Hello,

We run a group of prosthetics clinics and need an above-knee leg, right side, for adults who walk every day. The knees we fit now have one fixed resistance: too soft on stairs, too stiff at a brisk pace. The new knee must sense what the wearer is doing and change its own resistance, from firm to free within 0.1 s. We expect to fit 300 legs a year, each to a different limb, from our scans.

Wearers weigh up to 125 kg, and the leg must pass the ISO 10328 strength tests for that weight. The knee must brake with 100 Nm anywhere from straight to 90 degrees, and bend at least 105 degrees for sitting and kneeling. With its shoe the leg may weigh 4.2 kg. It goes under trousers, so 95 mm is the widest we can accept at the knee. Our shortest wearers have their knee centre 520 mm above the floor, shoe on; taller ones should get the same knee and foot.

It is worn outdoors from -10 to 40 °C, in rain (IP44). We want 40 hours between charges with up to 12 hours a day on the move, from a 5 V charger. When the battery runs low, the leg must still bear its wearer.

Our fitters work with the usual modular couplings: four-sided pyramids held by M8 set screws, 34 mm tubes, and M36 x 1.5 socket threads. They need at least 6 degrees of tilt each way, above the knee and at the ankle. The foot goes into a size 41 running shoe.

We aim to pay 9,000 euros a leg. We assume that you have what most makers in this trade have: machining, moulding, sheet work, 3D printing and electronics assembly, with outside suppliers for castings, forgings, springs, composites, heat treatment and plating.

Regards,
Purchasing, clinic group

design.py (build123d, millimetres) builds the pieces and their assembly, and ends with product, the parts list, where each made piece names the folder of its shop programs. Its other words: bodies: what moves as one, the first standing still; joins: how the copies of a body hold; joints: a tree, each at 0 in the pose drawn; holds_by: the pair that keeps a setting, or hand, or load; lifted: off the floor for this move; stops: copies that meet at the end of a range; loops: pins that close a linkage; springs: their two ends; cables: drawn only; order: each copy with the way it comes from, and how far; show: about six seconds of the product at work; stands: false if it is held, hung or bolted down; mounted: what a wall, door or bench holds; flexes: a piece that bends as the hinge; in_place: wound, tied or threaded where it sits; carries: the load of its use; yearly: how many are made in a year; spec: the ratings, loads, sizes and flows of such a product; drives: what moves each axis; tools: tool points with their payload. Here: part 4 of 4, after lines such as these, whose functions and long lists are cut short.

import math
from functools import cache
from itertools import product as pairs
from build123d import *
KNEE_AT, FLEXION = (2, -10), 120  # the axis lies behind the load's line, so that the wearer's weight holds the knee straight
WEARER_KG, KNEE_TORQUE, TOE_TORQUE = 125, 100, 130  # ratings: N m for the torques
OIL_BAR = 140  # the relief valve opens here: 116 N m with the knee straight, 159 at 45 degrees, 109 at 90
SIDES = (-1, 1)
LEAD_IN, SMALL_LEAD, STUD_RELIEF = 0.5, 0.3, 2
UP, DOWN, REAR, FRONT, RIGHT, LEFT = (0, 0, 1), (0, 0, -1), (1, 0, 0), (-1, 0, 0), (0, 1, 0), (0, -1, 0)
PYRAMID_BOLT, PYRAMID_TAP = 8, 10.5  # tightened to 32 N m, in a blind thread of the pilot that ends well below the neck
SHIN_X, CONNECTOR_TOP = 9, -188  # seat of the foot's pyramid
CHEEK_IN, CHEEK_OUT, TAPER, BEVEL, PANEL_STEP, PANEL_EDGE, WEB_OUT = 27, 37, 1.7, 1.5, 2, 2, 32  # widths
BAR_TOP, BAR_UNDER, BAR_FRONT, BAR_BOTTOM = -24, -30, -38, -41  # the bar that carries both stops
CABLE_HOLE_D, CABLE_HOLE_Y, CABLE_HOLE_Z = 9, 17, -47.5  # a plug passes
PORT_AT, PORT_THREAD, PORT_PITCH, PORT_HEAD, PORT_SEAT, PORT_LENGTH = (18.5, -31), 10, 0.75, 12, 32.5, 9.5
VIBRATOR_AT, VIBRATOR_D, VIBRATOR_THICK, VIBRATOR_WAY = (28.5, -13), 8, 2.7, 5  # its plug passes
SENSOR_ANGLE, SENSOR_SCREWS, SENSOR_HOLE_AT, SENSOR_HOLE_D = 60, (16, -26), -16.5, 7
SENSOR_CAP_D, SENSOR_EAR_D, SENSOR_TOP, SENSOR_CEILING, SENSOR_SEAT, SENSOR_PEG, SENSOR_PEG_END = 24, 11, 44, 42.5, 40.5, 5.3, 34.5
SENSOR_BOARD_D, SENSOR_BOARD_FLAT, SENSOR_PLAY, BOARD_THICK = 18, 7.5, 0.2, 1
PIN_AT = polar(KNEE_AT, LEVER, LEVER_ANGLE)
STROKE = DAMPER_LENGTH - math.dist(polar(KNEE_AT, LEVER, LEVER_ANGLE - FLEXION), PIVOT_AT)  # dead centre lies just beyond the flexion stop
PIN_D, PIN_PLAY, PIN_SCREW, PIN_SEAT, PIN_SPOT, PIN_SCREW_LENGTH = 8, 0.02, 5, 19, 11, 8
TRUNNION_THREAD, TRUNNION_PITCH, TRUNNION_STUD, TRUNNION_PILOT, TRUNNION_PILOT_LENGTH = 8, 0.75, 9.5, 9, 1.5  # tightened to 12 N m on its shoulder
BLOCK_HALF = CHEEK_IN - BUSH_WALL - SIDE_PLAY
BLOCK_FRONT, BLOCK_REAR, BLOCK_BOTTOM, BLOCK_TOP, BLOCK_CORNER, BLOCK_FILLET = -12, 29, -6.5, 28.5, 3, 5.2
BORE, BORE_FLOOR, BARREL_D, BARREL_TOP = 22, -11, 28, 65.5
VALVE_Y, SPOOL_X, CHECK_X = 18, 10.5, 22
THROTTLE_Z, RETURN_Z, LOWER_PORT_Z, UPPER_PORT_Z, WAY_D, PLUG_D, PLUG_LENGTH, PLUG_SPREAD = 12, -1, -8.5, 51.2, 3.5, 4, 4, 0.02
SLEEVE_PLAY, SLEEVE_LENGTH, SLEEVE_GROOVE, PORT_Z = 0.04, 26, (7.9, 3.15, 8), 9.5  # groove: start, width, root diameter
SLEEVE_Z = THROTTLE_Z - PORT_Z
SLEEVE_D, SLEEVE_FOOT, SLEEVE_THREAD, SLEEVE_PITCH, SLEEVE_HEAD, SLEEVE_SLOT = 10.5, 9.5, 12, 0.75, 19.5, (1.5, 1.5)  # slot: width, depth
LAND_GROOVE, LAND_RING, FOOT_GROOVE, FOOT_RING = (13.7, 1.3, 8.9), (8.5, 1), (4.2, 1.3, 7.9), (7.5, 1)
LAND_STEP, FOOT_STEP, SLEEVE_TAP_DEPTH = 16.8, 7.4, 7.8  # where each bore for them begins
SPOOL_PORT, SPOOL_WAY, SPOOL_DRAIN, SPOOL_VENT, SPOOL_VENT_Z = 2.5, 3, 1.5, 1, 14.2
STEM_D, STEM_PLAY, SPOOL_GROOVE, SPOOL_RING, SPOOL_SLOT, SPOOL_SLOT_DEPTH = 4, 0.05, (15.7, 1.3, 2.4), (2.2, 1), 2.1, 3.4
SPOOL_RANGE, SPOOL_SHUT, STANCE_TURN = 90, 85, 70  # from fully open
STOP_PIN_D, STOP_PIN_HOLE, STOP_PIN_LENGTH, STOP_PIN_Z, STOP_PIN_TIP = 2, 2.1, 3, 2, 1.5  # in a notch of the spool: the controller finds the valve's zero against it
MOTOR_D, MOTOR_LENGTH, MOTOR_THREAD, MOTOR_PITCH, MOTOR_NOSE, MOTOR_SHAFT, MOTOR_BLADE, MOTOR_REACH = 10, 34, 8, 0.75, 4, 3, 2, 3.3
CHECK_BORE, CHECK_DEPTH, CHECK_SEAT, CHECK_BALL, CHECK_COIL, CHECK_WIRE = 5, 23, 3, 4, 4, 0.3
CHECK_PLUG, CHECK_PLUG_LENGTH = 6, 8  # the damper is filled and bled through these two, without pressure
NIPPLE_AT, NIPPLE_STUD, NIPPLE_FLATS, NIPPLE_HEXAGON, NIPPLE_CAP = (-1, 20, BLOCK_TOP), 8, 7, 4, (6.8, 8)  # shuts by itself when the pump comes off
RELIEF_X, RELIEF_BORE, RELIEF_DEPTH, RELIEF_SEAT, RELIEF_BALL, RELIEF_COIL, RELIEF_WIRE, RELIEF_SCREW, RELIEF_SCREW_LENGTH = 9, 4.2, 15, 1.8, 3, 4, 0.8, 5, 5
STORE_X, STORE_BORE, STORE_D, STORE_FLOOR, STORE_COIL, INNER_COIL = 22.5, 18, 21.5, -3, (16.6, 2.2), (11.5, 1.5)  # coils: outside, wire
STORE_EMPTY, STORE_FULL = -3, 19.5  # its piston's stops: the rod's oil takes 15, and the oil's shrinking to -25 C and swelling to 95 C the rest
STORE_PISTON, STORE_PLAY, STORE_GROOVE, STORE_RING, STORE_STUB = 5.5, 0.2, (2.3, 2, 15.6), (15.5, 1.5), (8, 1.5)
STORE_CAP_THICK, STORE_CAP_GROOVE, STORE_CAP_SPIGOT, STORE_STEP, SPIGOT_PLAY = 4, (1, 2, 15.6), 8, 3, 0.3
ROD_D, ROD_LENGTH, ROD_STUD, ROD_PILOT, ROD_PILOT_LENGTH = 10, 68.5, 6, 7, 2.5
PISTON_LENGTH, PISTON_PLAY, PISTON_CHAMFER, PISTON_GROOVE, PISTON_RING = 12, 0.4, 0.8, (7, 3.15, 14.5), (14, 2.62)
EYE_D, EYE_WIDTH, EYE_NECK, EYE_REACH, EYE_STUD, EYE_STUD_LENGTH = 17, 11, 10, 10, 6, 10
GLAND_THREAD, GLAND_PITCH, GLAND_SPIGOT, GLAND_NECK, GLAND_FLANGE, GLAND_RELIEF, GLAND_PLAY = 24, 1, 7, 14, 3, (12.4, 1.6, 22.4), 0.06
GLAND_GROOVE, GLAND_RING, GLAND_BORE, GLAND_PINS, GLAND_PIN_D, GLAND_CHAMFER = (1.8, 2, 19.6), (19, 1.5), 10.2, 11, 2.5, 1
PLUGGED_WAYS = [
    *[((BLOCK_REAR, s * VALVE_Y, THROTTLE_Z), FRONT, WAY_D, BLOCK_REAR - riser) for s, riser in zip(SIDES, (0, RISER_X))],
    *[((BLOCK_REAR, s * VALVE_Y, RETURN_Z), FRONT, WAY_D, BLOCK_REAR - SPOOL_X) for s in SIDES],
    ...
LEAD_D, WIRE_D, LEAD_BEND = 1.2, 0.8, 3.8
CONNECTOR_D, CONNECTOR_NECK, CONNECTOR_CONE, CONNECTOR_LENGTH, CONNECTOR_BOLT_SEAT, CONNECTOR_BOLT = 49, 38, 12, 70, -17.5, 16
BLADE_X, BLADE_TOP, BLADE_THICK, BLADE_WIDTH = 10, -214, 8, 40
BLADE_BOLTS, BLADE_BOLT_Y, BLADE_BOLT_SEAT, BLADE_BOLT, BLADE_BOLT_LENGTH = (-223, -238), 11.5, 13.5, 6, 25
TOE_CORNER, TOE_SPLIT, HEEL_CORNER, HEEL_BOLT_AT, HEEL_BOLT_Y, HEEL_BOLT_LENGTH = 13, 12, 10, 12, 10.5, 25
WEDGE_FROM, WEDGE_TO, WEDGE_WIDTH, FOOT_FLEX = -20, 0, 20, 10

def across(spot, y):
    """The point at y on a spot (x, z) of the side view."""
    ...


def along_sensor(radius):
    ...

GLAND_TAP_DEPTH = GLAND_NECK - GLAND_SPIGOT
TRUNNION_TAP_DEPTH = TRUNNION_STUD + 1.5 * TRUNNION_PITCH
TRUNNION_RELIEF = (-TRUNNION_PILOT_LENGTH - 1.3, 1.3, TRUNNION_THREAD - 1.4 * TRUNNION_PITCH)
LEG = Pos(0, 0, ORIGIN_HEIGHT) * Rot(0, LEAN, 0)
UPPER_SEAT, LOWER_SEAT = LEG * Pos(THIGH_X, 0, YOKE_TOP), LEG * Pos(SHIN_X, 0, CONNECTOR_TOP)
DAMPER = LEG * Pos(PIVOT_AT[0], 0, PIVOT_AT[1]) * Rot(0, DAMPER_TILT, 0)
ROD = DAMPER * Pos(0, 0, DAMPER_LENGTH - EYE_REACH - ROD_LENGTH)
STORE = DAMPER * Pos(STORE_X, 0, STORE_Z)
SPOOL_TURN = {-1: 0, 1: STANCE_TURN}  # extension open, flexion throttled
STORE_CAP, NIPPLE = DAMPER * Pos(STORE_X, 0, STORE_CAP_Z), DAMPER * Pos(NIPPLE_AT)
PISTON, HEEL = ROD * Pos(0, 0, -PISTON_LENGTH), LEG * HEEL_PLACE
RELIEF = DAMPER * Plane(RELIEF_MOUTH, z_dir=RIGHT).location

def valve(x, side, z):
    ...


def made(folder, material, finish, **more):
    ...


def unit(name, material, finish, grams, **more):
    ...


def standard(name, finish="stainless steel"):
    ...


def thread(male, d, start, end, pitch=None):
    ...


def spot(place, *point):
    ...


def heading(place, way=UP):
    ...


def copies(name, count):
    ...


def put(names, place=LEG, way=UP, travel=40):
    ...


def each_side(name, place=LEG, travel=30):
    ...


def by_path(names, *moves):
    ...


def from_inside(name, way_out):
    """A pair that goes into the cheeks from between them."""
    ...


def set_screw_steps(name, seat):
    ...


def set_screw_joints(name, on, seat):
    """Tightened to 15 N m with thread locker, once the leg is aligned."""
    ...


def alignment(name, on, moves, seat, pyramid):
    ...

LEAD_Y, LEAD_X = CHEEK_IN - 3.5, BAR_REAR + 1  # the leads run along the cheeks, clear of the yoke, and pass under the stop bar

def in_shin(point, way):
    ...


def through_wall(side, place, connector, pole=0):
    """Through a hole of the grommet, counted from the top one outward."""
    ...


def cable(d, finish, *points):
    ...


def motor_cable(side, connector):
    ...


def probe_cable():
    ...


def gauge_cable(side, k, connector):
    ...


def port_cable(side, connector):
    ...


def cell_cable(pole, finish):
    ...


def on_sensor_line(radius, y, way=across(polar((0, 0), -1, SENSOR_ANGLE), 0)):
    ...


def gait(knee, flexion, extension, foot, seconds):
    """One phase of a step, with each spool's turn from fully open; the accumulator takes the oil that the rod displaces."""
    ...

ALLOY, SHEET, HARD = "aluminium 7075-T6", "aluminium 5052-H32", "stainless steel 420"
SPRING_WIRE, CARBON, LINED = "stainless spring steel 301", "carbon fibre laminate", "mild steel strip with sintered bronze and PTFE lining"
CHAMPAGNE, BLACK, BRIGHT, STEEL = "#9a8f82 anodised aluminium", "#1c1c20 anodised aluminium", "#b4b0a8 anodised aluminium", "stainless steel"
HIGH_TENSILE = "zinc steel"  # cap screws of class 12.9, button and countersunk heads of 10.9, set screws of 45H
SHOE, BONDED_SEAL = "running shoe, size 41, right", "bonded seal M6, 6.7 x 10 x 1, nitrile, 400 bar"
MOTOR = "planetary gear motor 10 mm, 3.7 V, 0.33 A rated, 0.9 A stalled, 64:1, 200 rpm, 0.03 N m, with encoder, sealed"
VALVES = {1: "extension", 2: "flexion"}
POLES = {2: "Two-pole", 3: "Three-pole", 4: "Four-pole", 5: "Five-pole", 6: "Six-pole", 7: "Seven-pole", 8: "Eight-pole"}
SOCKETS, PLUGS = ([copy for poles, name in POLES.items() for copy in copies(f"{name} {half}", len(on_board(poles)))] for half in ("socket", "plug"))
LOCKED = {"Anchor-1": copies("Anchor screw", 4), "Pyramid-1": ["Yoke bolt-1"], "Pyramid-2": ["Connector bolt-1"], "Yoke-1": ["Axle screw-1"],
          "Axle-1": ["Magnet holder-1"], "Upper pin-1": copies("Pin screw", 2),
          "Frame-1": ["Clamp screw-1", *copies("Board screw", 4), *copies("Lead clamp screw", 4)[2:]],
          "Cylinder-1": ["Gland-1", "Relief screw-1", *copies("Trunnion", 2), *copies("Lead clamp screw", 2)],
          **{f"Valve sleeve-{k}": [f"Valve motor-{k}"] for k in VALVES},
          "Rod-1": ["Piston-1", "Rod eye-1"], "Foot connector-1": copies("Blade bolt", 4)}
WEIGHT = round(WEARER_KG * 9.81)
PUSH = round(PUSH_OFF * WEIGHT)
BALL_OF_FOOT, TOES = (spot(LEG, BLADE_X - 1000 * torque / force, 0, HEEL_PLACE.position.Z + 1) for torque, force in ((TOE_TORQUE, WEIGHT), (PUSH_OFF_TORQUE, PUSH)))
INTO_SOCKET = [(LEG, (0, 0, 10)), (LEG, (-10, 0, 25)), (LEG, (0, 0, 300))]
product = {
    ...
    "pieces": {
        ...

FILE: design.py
        **{f"{name} plug": unit(f"keyed plug JST SHR-{poles:02}V, {poles} poles, 1 A", "PA6", "white plastic", poles / 80) for poles, name in POLES.items()},
        "Grommet": unit("slit sealing grommet for a 9 mm hole, five leads of 1.2", "silicone rubber", "black rubber", 0.37),
        "Six-lead grommet": unit("slit sealing grommet for a 9 mm hole, six leads of 1.2", "silicone rubber", "black rubber", 0.36),
        "Lead clamp": made("lead_clamp", "PA12", "#34363a plastic"),
        "Lead clamp screw": standard("ISO7045 M2x5"),
        "Sensor grommet": unit("slit sealing grommet for a 7 mm hole, one lead of 1.2", "silicone rubber", "black rubber", 0.45),
        "Cell tape": unit("double-sided foam tape 0.4 thick, 46 x 34", "foam", "grey rubber", 0.3),
        "Cell": unit("rechargeable lithium-ion pouch cell 553444, 3.7 V, 0.9 Ah, with 3 A protection board and thermistor",
                     "cell in aluminium foil", "aluminium", 18),
        "Gasket": made("gasket", "foam", "black rubber"),
        "Front cover": made("front_cover", "PA12", "#1b1e25 plastic"),
        "Cover screw": standard("ISO7380 M3x6", "blackened steel"),
        "Cylinder": made("cylinder", ALLOY, "#55534f anodised aluminium",
                         threads=[thread(False, GLAND_THREAD, BARREL_TOP - GLAND_TAP_DEPTH, BARREL_TOP, GLAND_PITCH),
                                  *({**thread(False, TRUNNION_THREAD, 0, 0, TRUNNION_PITCH), "from": [0, side * (BLOCK_HALF - TRUNNION_PILOT_LENGTH), 0],
                                     "to": [0, side * (BLOCK_HALF - TRUNNION_TAP_DEPTH), 0]} for side in SIDES),
                                  *({**thread(False, SLEEVE_THREAD, 0, 0, SLEEVE_PITCH), "from": [SPOOL_X, side * VALVE_Y, BLOCK_TOP],
                                     "to": [SPOOL_X, side * VALVE_Y, BLOCK_TOP - SLEEVE_TAP_DEPTH]} for side in SIDES)]),
        "Trunnion": made("trunnion", HARD, STEEL, threads=[thread(True, TRUNNION_THREAD, -TRUNNION_STUD, TRUNNION_RELIEF[0], TRUNNION_PITCH)]),
        "Sealing plug": unit("expander sealing plug 4 x 4, 350 bar", "stainless steel", STEEL, 0.4),
        "Valve sleeve": made("valve_sleeve", HARD, STEEL, threads=[thread(True, SLEEVE_THREAD, SLEEVE_HEAD, SLEEVE_LENGTH, SLEEVE_PITCH)]),
        "Upper sleeve O-ring": standard("ORING {}x{}".format(*LAND_RING), "black rubber"),  # these two and the gland's: nitrile of 90 Shore A
        "Lower sleeve O-ring": standard("ORING {}x{}".format(*FOOT_RING), "black rubber"),
        "Stop pin": standard(f"ISO2338 {STOP_PIN_D}x{STOP_PIN_LENGTH}"),
        "Spool": made("spool", HARD, STEEL),
        "Spool O-ring": standard("ORING {}x{}".format(*SPOOL_RING), "black rubber"),
        "Valve motor": unit(MOTOR, "steel", "nickel", 13, threads=[thread(True, MOTOR_THREAD, 0, -MOTOR_NOSE, MOTOR_PITCH)]),
        "Motor shaft": unit(MOTOR, "stainless steel", STEEL, 0.6),
        "Check ball": standard(f"BALL {CHECK_BALL}"),
        "Check spring": made("check_spring", "spring steel", "steel"),
        "Check plug": standard(f"ISO4762 M{CHECK_PLUG}x{CHECK_PLUG_LENGTH}"),
        "Bonded seal ring": unit(BONDED_SEAL, "zinc steel", "zinc steel", 0.22),
        "Bonded seal lip": unit(BONDED_SEAL, "rubber NBR", "black rubber", 0.02),
        "Charging nipple": unit("self-closing charging nipple M6 with ball check and sealing cap, 400 bar", "stainless steel", STEEL, 5,
                                threads=[thread(True, CHECK_PLUG, 0, -NIPPLE_STUD)]),
        "Oil thermistor": unit("NTC thermistor probe 10 kohm, 3 x 12, -40 to 125 C, with sheathed lead", "brass", "nickel", 0.5),
        "Relief ball": standard(f"BALL {RELIEF_BALL}"),
        "Relief spring": made("relief_spring", "spring steel", "steel"),
        "Relief screw": standard(f"ISO4026 M{RELIEF_SCREW}x{RELIEF_SCREW_LENGTH}"),  # set on the flow bench, with thread sealant
        "Accumulator piston": made("accumulator_piston", "acetal (POM)", "white plastic"),
        "Accumulator O-ring": standard("ORING {}x{}".format(*STORE_RING), "black rubber"),
        "Accumulator spring": made("accumulator_spring", SPRING_WIRE, STEEL),
        "Inner accumulator spring": made("inner_accumulator_spring", SPRING_WIRE, STEEL),
        "Accumulator cap": made("accumulator_cap", ALLOY, BLACK),
        "Circlip": unit("stainless bore circlip DIN 472 18 x 1, groove 19 x 1.1", "stainless spring steel", STEEL, 0.75, flexible=True),
        "Gland": made("gland", ALLOY, BLACK, threads=[thread(True, GLAND_THREAD, GLAND_SPIGOT, GLAND_RELIEF[0], GLAND_PITCH)]),
        "Gland O-ring": standard("ORING {}x{}".format(*GLAND_RING), "black rubber"),
        "Rod guide": made("rod_guide", "phosphor bronze", "bronze"),
        "Rod seal": unit("hydraulic rod seal 10 x 16 x 4, polyurethane u-cup, 400 bar", "polyurethane rubber, 93 Shore A", "blue", 0.5),
        "Wiper": unit("metal-cased rod wiper 10 x 16 x 3.5", "rubber NBR", "black rubber", 1.2),
        "Rod": made("rod", "hardened shaft steel", "chrome", threads=[thread(True, ROD_STUD, -PISTON_LENGTH, -ROD_PILOT_LENGTH - STUD_RELIEF),
                                                                      thread(False, EYE_STUD, ROD_LENGTH - EYE_STUD_LENGTH - 2, ROD_LENGTH)]),
        "Piston": made("piston", ALLOY, "aluminium", threads=[thread(False, ROD_STUD, 0, PISTON_LENGTH - ROD_PILOT_LENGTH - 0.5)]),
        "Piston O-ring": standard("ORING {}x{}".format(*PISTON_RING), "black rubber"),
        "Glide ring": unit("PTFE piston glide ring 22 x 18.8 x 3, 400 bar", "PTFE with carbon", "dark grey plastic", 0.6, flexible=True),
        "Wear band": unit("split PTFE wear band 22 x 19 x 3.9", "PTFE with carbon", "dark grey plastic", 0.75, flexible=True),
        "Rod eye": made("rod_eye", HARD, STEEL, threads=[thread(True, EYE_STUD, -EYE_REACH - EYE_STUD_LENGTH, -EYE_REACH - STUD_RELIEF)]),
        "Eye bush": unit("wrapped composite bush 8 x 10 x 10", LINED, "tin-plated steel", 2.12),
        "Upper pin": made("upper_pin", HARD, STEEL),
        "Pin screw": standard(f"ISO7380 M{PIN_SCREW}x{PIN_SCREW_LENGTH}", "blackened steel"),
        "Tube adapter": made("tube_adapter", HARD, STEEL),  # 420, tempered tough
        "Foot connector": made("foot_connector", ALLOY, BLACK),
        "Connector bolt": standard(f"ISO4762 M{PYRAMID_BOLT}x{CONNECTOR_BOLT}", HIGH_TENSILE),
        "Blade bolt": standard(f"ISO4762 M{BLADE_BOLT}x{BLADE_BOLT_LENGTH}", "blackened steel"),
        "Foot blade": unit("prosthetic carbon foot keel, J-shaped, split toe, size 26, for 125 kg", CARBON, "#1c1c20 gloss plastic", 158),
        "Heel blade": unit("prosthetic carbon heel plate, size 26, 7 mm thick at the root, for 125 kg", CARBON, "#1c1c20 gloss plastic", 38),
        "Heel bolt": standard(f"ISO7380 M{BLADE_BOLT}x{HEEL_BOLT_LENGTH}"),
        "Heel washer": standard(f"ISO7089 M{BLADE_BOLT}"),
        "Heel nut": standard(f"ISO7040 M{BLADE_BOLT}"),
        "Heel wedge": made("heel_wedge", "rubber NR", "black rubber"),
        "Foot shell": made("foot_shell", "rubber EPDM", "#cf8a5e rubber", inside="#1a1a1c rubber"),
        "Shoe sole": unit(SHOE, "foam rubber", "#f1f1e6 rubber", 150),
        "Shoe upper": unit(SHOE, "fabric", "#aab9c6 fabric", 75),
        "Shoe tongue": unit(SHOE, "fabric", "#f6f5f8 fabric", 15),
        "Shoe lace": unit(SHOE, "fabric", "#f6f5f8 fabric", 5),
    },
    "bodies": {
        "thigh": ["Socket-1", "Anchor-1", "Anchor O-ring-1", "Backing plate-1", *copies("Anchor screw", 4), "Pinch screw-1", "End pad-1", "Air valve-1",
                  "Socket adapter-1"],
        "yoke": ["Yoke-1", "Pyramid-1", "Dowel-1", "Yoke bolt-1", "Knee cap-1", "Cap screw-1", "Extension pad-1", "Axle-1", "Axle screw-1", "Magnet holder-1",
                 "Magnet-1", "Upper pin-1", *copies("Pin screw", 2)],
        "shin": ["Frame-1", "Flexion pad-1", "Sensor grommet-1", "Sensor cap-1", "Angle board-1", "Clamp screw-1", "Mode button-1", "Charge socket-1",
                 "Vibrator-1", "Service cover-1", "Main board-1", "Cell tape-1", "Cell-1", "Gasket-1", "Front cover-1", "Tube adapter-1", *SOCKETS, *PLUGS,
                 *(copy for name in ("Knee bush", "Trunnion bush", "Sensor screw", "Service screw") for copy in copies(name, 2)),
                 "Grommet-1", "Six-lead grommet-1", *copies("Lead clamp", 4)[2:], *copies("Lead clamp screw", 4)[2:],
                 *(copy for name in ("Strain gauge", "Board screw", "Cover screw") for copy in copies(name, 4))],
        "damper": ["Cylinder-1", "Gland-1", "Gland O-ring-1", "Rod guide-1", "Rod seal-1", "Wiper-1", "Accumulator cap-1", "Circlip-1", "Accumulator spring-1",
                   "Inner accumulator spring-1", "Relief ball-1", "Relief spring-1", "Relief screw-1", *copies("Sealing plug", len(PLUGGED_WAYS)),
                   "Accumulator O-ring-2", "Charging nipple-1", "Oil thermistor-1", *copies("Bonded seal ring", 3), *copies("Bonded seal lip", 3),
                   *(copy for name in ("Trunnion", "Valve sleeve", "Upper sleeve O-ring", "Lower sleeve O-ring", "Stop pin", "Valve motor", "Check ball",
                                       "Check spring", "Check plug", "Lead clamp", "Lead clamp screw") for copy in copies(name, 2))],
        "rod": ["Rod-1", "Piston-1", "Piston O-ring-1", "Glide ring-1", "Wear band-1", "Rod eye-1", "Eye bush-1"],
        "accumulator piston": ["Accumulator piston-1", "Accumulator O-ring-1"],
        **{f"{name} spool": [f"Spool-{k}", f"Spool O-ring-{k}", f"Motor shaft-{k}"] for k, name in VALVES.items()},
        **{f"{name} screw {k}": [f"{name.capitalize()} set screw-{k}"] for name, k in pairs(("upper", "lower"), (1, 2, 3, 4))},
        "ankle": ["Foot connector-1", "Pyramid-2", "Dowel-2", "Connector bolt-1", *copies("Blade bolt", 4)],
        "foot": ["Foot blade-1", "Heel blade-1", *copies("Heel bolt", 2), *copies("Heel washer", 2), *copies("Heel nut", 2), "Heel wedge-1", "Foot shell-1",
                 "Shoe sole-1", "Shoe upper-1", "Shoe tongue-1", "Shoe lace-1"],
    },
    "joins": [
        ["Anchor-1", "Socket adapter-1", "clamp"], ["End pad-1", "Socket-1", "glue"], ["Air valve-1", "Socket-1", "glue"],
        ["Anchor-1", "Socket-1", "glue"], ["Backing plate-1", "Socket-1", "glue"],  # bedded in epoxy, which fills their play in the print
        ["Oil thermistor-1", "Cylinder-1", "glue"],
        ["Dowel-1", "Yoke-1", "press"], ["Dowel-2", "Foot connector-1", "press"], ["Magnet-1", "Magnet holder-1", "glue"], ["Extension pad-1", "Yoke-1", "glue"],
        *[[copy, "Frame-1", "press"] for copy in copies("Knee bush", 2) + copies("Trunnion bush", 2)],
        *[[copy, "Frame-1", "glue"] for copy in ("Flexion pad-1", "Grommet-1", "Six-lead grommet-1", "Sensor grommet-1", "Vibrator-1", "Cell tape-1",
                                                 "Gasket-1", *copies("Strain gauge", 4))], ["Cell-1", "Cell tape-1", "glue"],
        ["Foot blade-1", "Foot connector-1", "glue"],
        *[[screw, piece, "glue"] for piece, screws in LOCKED.items() for screw in screws],
        ["Angle board-1", "Sensor cap-1", "glue"], ["Frame-1", "Tube adapter-1", "clamp"],
        *[[socket, "Main board-1", "solder"] for socket in SOCKETS], *[[plug, socket, "press"] for plug, socket in zip(PLUGS, SOCKETS)],
        *[[copy, "Cylinder-1", "press"] for copy in copies("Sealing plug", len(PLUGGED_WAYS))],
        *[[f"Stop pin-{k}", f"Valve sleeve-{k}", "glue"] for k in VALVES],  # retaining compound; the cylinder's bore shuts the pin in
        ["Rod guide-1", "Gland-1", "press"], ["Wiper-1", "Gland-1", "press"], ["Eye bush-1", "Rod eye-1", "press"], ["Heel wedge-1", "Heel blade-1", "glue"],
    ],
    "joints": [
        *set_screw_joints("upper", "thigh", UPPER_SEAT),
        alignment("upper", "thigh", "yoke", UPPER_SEAT, "Pyramid-1"),
        {"name": "knee", "type": "hinge", "on": "yoke", "moves": "shin", "at": spot(LEG, *across(KNEE_AT, 0)), "axis": LEFT, "range": [0, FLEXION],
         "holds_by": "load", "lifted": True},  # the wearer swings it and the throttled oil brakes it; held by its load
        {"name": "damper pivot", "type": "hinge", "on": "shin", "moves": "damper", "at": spot(DAMPER), "axis": LEFT},
        {"name": "piston", "type": "slide", "on": "damper", "moves": "rod", "at": spot(ROD), "axis": heading(DAMPER, DOWN), "range": [0, math.ceil(STROKE)]},
        {"name": "accumulator", "type": "slide", "on": "damper", "moves": "accumulator piston", "at": spot(STORE), "axis": heading(DAMPER),
         "range": [STORE_EMPTY, STORE_FULL], "holds_by": "load"},
        *[{"name": f"{name} valve", "type": "hinge", "on": "damper", "moves": f"{name} spool", "at": spot(valve(SPOOL_X, side, SLEEVE_Z)),
           "axis": heading(DAMPER), "range": [-SPOOL_TURN[side], SPOOL_RANGE - SPOOL_TURN[side]]} for side, name in zip(SIDES, VALVES.values())],
        *set_screw_joints("lower", "shin", LOWER_SEAT),
        alignment("lower", "shin", "ankle", LOWER_SEAT, "Pyramid-2"),
        {"name": "foot spring", "type": "hinge", "on": "ankle", "moves": "foot",
         "at": spot(LEG, BLADE_X + BLADE_THICK / 2, 0, CONNECTOR_TOP - CONNECTOR_LENGTH), "axis": RIGHT,
         "range": [-FOOT_FLEX / 2, FOOT_FLEX], "flexes": "Foot blade-1"},
    ],
    "loops": [{"between": ["yoke", "rod"], "at": spot(LEG, *across(PIN_AT, 0)), "axis": RIGHT}],
    "stops": [{"joint": "knee", "at": 0, "between": ["Extension pad-1", "Frame-1"]}, {"joint": "knee", "at": FLEXION, "between": ["Yoke-1", "Flexion pad-1"]},
              *({"joint": f"{name} valve", "at": end - SPOOL_TURN[side], "between": [f"Spool-{k}", f"Stop pin-{k}"]}
                for side, (k, name) in zip(SIDES, VALVES.items()) for end in (0, SPOOL_RANGE))],
    "springs": [{"copy": copy, "from": ["accumulator piston", spot(STORE, 0, 0, STORE_PISTON + step)], "to": ["damper", spot(STORE_CAP, 0, 0, -step)]}
                for copy, step in (("Accumulator spring-1", 0), ("Inner accumulator spring-1", STORE_STEP))],
    # At each start, and whenever the leg rests, each spool is run against its shut stop, where its count is set to zero.
    # Every setting is approached from the open side, so that the gearhead's lash doesn't count
    "drives": [{"joint": f"{name} valve", "by": [f"Valve motor-{k}", f"Motor shaft-{k}"], "rated": 0.03, "peak": 0.08, "speed": 1200}
               for k, name in VALVES.items()],
    # Rails. Cell, 3.7 V 2 A, on BT1, through its protection board: two DRV8837 motor bridges, which start one after the other, and the vibrator.
    # 3.3 V 0.2 A from the regulator: controller, inertial sensor, bridge converter, sounder and radio, and through a transistor encoders and gauges.
    # While the leg rests, the flexion valve is left at stance resistance and that transistor is off; the inertial sensor wakes the controller.
    # 5 V 0.3 A from the charge socket, on J7, through a fuse and a diode: charger, which bears 30 V and charges only from 0 to 45 C.
    # Flexion and extension motors (0.9 A peak each) and their encoders: a bridge each and timer inputs, J2 and J3.
    # Knee angle: I2C on J4. Outer and inner gauges: bridge converter, J5 and J6. Mode button: input on J8. Vibrator: transistor on J9.
    # Oil thermistor: divider and analogue input, on J3. From 70 C the knee warns by vibrator and sounder; from 80 C it sounds without pause and keeps
    # to stance resistance until it has cooled.
    # There is no stop button: on a low cell the flexion valve is set to high resistance. If the cell drops out, a reserve capacitor does that, and sounds the alarm.
    # A lead of several cores is drawn as one
    "cables": [
        motor_cable(-1, "extension"), motor_cable(1, "flexion"), probe_cable(), port_cable(-1, "button"), port_cable(1, "charge"),
        *[gauge_cable(side, k, connector) for (side, connector), k in pairs(((-1, "inner gauges"), (1, "outer gauges")), (0, 1))],
        cable(LEAD_D, "blue rubber", in_shin(across(VIBRATOR_AT, VIBRATOR_THICK + 0.3 - WEB_OUT), RIGHT), in_shin(across(VIBRATOR_AT, -CHEEK_IN), RIGHT),
              in_shin((VIBRATOR_AT[0] - LEAD_BEND, LEAD_BEND - CHEEK_IN, VIBRATOR_AT[1] - 1.5), (-1, 0, -0.4)),
              in_shin((PORT_AT[0] - PORT_THREAD, -LEAD_Y, PORT_AT[1] + PORT_THREAD / 2), (-1, 0, -1)),
              in_shin((LEAD_X, 1 - LEAD_Y, CABLE_HOLE_Z + 1.5), FRONT), *through_wall(-1, 0, "vibrator")),
        cable(LEAD_D, "grey rubber", on_sensor_line(2 - SENSOR_BOARD_D / 2, SENSOR_CEILING - BOARD_THICK - LEAD_D / 2),
              on_sensor_line(SENSOR_HOLE_AT + LEAD_BEND, SENSOR_CEILING - BOARD_THICK - LEAD_D / 2),
              on_sensor_line(SENSOR_HOLE_AT, SENSOR_CEILING - BOARD_THICK - LEAD_D / 2 - LEAD_BEND, LEFT), on_sensor_line(SENSOR_HOLE_AT, CHEEK_IN - 0.5, LEFT),
              in_shin((along_sensor(SENSOR_HOLE_AT)[0], CHEEK_IN - 0.5 - LEAD_BEND, along_sensor(SENSOR_HOLE_AT)[1] - LEAD_BEND), DOWN),
              in_shin((along_sensor(SENSOR_HOLE_AT)[0], LEAD_Y - 0.5, BAR_BOTTOM), DOWN),
              in_shin((LEAD_X, LEAD_Y - 1, CABLE_HOLE_Z + 1.5), FRONT), *through_wall(1, 0, "angle")),
        cell_cable(-2, "red rubber"), cell_cable(0, "yellow rubber"), cell_cable(2, "black rubber"),
    ],
    "order": [
        {"group": "piston rod", "steps": [put("Rod-1"), *(put(name, DAMPER, DOWN) for name in ("Piston-1", "Piston O-ring-1", "Wear band-1")),
                                          {"put": ["Glide ring-1"], "in_place": "opened"}]},  # stretched over a cone into its groove, then sized
        {"group": "gland", "steps": [put("Gland-1"), put("Rod seal-1", DAMPER, DOWN), put("Rod guide-1", DAMPER, DOWN), put("Wiper-1", DAMPER),
                                     put("Gland O-ring-1", DAMPER, DOWN)]},
        {"group": "eye", "steps": [put("Rod eye-1"), put("Eye bush-1", LEG, LEFT)]},
        {"group": "accumulator", "steps": [put("Accumulator piston-1"), put("Accumulator O-ring-1", DAMPER, DOWN)]},
        {"group": "accumulator cap", "steps": [put("Accumulator cap-1"), put("Accumulator O-ring-2", DAMPER)]},
        *[{"group": f"{name} spool", "steps": [put(f"Spool-{k}"), put(f"Spool O-ring-{k}", DAMPER)]} for k, name in VALVES.items()],
        *[{"group": f"{name} valve", "steps": [put(f"Valve sleeve-{k}"), put(f"@{name} spool", DAMPER, DOWN), put(f"Stop pin-{k}", DAMPER, RIGHT, 12),
                                               *(put(f"{ring} sleeve O-ring-{k}", DAMPER, DOWN) for ring in ("Upper", "Lower"))]}
          for k, name in VALVES.items()],
        {"group": "damper", "steps": [
            put("Cylinder-1"), *[put(copy, DAMPER, -Vector(way[1]), 12) for copy, way in zip(copies("Sealing plug", len(PLUGGED_WAYS)), PLUGGED_WAYS)],
            *[put(name, RELIEF, UP, 25) for name in ("Relief ball-1", "Relief spring-1", "Relief screw-1")],
            *[put(copies(name, 2), DAMPER, UP, 80) for name in ("Check ball", "Check spring")],
            *[put(f"@{name} valve", DAMPER, UP, 70) for name in VALVES.values()],
            *[put(name, DAMPER, UP, 90) for name in ("@accumulator", "Accumulator spring-1", "Inner accumulator spring-1", "@accumulator cap", "Circlip-1",
                                                     "@piston rod", "@gland", "@eye")],
            # Filled and bled with both throttles open and the rod out, and plugged. Then a metering pump
            # presses 0.75 cm3 more through the nipple, which lifts the accumulator's piston to where it is drawn
            *[put([f"Bonded seal ring-{k}", f"Bonded seal lip-{k}"], DAMPER, UP, 50) for k in (1, 2, 3)],
            put("Charging nipple-1", DAMPER, UP, 50), put(copies("Check plug", 2), DAMPER, UP, 50), put("Oil thermistor-1", DAMPER, UP, 50),
            *[put([f"Valve motor-{k}", f"Motor shaft-{k}"], DAMPER, UP, 50) for k in VALVES],
            *[put(copies(name, 2), DAMPER, FRONT) for name in ("Lead clamp", "Lead clamp screw")]]},
        {"group": "yoke", "steps": [put("Yoke-1"), put("Dowel-1"), put("Pyramid-1"), put("Yoke bolt-1", LEG, DOWN, 50), put("Extension pad-1", LEG, DOWN),
                                    put("Knee cap-1", LEG, FRONT), put("Cap screw-1", LEG, FRONT)]},
        {"group": "axle", "steps": [put("Axle-1"), put("Magnet holder-1", LEG, RIGHT), put("Magnet-1", LEG, RIGHT)]},
        {"group": "encoder", "steps": [put("Sensor cap-1"), put("Angle board-1", LEG, LEFT)]},
        {"group": "board", "steps": [put("Main board-1"), put(SOCKETS, LEG, FRONT)]},
        {"group": "springs", "steps": [
            put("Foot connector-1"), put("Dowel-2"), put("Pyramid-2"), put("Connector bolt-1", LEG, DOWN, 90), put("Foot blade-1", LEG, DOWN, 60),
            put(copies("Blade bolt", 4), LEG, REAR),
            put("Heel blade-1", HEEL, DOWN), put(copies("Heel bolt", 2), HEEL, DOWN), put(copies("Heel washer", 2), HEEL), put(copies("Heel nut", 2), HEEL),
            put("Heel wedge-1", LEG, LEFT), {"put": ["Foot shell-1"], "in_place": "opened"}]},
        {"group": "anchor", "steps": [put("Anchor-1"), put("Anchor O-ring-1")]},
        {"group": "socket", "steps": [
            put("Socket-1"), put("@anchor", LEG, DOWN), by_path("Backing plate-1", *INTO_SOCKET), put(copies("Anchor screw", 4), LEG, UP, 330),
            put("Socket adapter-1", LEG, DOWN), put("Pinch screw-1", LEG, RIGHT), by_path("End pad-1", *INTO_SOCKET), put("Air valve-1", LEG, RIGHT)]},
        put("Frame-1"), *from_inside("Knee bush", (0, 0, 60)), *from_inside("Trunnion bush", (80, 0, 0)),
        put(copies("Strain gauge", 4), LEG, REAR, 70), put("Flexion pad-1", LEG, REAR, 70), put("Mode button-1", LEG, LEFT), put("Charge socket-1", LEG, RIGHT),
        put("Vibrator-1", LEG, LEFT), put("Service cover-1", LEG, LEFT), put(copies("Service screw", 2), LEG, LEFT),
        by_path("Sensor grommet-1", (LEG, (0, -12, 0)), (LEG, (70, 0, 0))), put(["Grommet-1", "Six-lead grommet-1"], LEG, REAR, 80),
        put("@yoke", LEG, UP, 70), put("@axle", LEG, RIGHT, 80), put("Axle screw-1", LEG, REAR),
        put("@encoder", LEG, RIGHT), put(copies("Sensor screw", 2), LEG, RIGHT),
        *[put(copies(name, 4)[2:], LEG, REAR, 80) for name in ("Lead clamp", "Lead clamp screw")],  # while the damper lies behind the frame on its leads
        put("@damper", LEG, REAR, 80), *each_side("Trunnion"), put("Upper pin-1", LEG, LEFT, 60), *each_side("Pin screw"),
        put("@board", LEG, FRONT), put(copies("Board screw", 4), LEG, FRONT), put("Cell tape-1", LEG, FRONT), put("Cell-1", LEG, FRONT), put(PLUGS, LEG, FRONT),
        put("Gasket-1", LEG, FRONT), put("Front cover-1", LEG, FRONT), put(copies("Cover screw", 4), LEG, FRONT),
        put("Tube adapter-1", LEG, DOWN), put("Clamp screw-1", LEG, RIGHT), put("@springs", LEG, DOWN), *set_screw_steps("Lower set screw", LOWER_SEAT),
        put("@socket"), *set_screw_steps("Upper set screw", UPPER_SEAT),
        {"put": ["Shoe upper-1", "Shoe tongue-1", "Shoe lace-1"], "in_place": "opened"}, put("Shoe sole-1", LEG, DOWN, 80),  # the shoe goes on whole
    ],
    # One step (stance flexion, stance extension, pre-swing, swing flexion, swing extension), then sitting down and rising
    "show": [gait(8, 74, 0, -4, 0.5), gait(0, 74, 45, 8, 0.6), gait(35, 0, 45, 4, 0.5), gait(62, 25, 0, 0, 0.5), gait(0, STANCE_TURN, 50, 0, 0.9),
             gait(FLEXION, 66, 0, 0, 1.6), gait(0, STANCE_TURN, 0, 0, 1.4)],
    "tools": [{"on": "Foot blade-1", "at": BALL_OF_FOOT, "payload_kg": WEARER_KG}],
    "stands": False,
    "mounted": ["Socket-1"],
    "carries": [{"on": ["Heel blade-1"], "newtons": WEIGHT, "way": heading(LEG)}],
    "spec": {
        "grams": 3650,
        "volts": 3.7, "run_hours": 40, "ip": 44, "mates": [["Anchor-1", "M36x1.5"]],
        "loads": [{"in": "Cylinder-1", "bar": OIL_BAR}, {"joint": "knee", "newton_metres": KNEE_TORQUE},
                  *({"on": "Foot blade-1", "newtons": force, "way": heading(LEG), "at": at} for force, at in ((WEIGHT, BALL_OF_FOOT), (PUSH, TOES)))],
        "flows": [{"of": "oil", "bar": OIL_BAR, "in": spot(DAMPER, 0, 0, BORE_FLOOR + 5), "out": spot(DAMPER, STORE_X + STORE_BORE / 3, 0, RETURN_Z - 1),
                   "bore": SPOOL_PORT, "open": {"flexion valve": -STANCE_TURN}, "shut": {"flexion valve": SPOOL_RANGE - STANCE_TURN}}],
    },
}
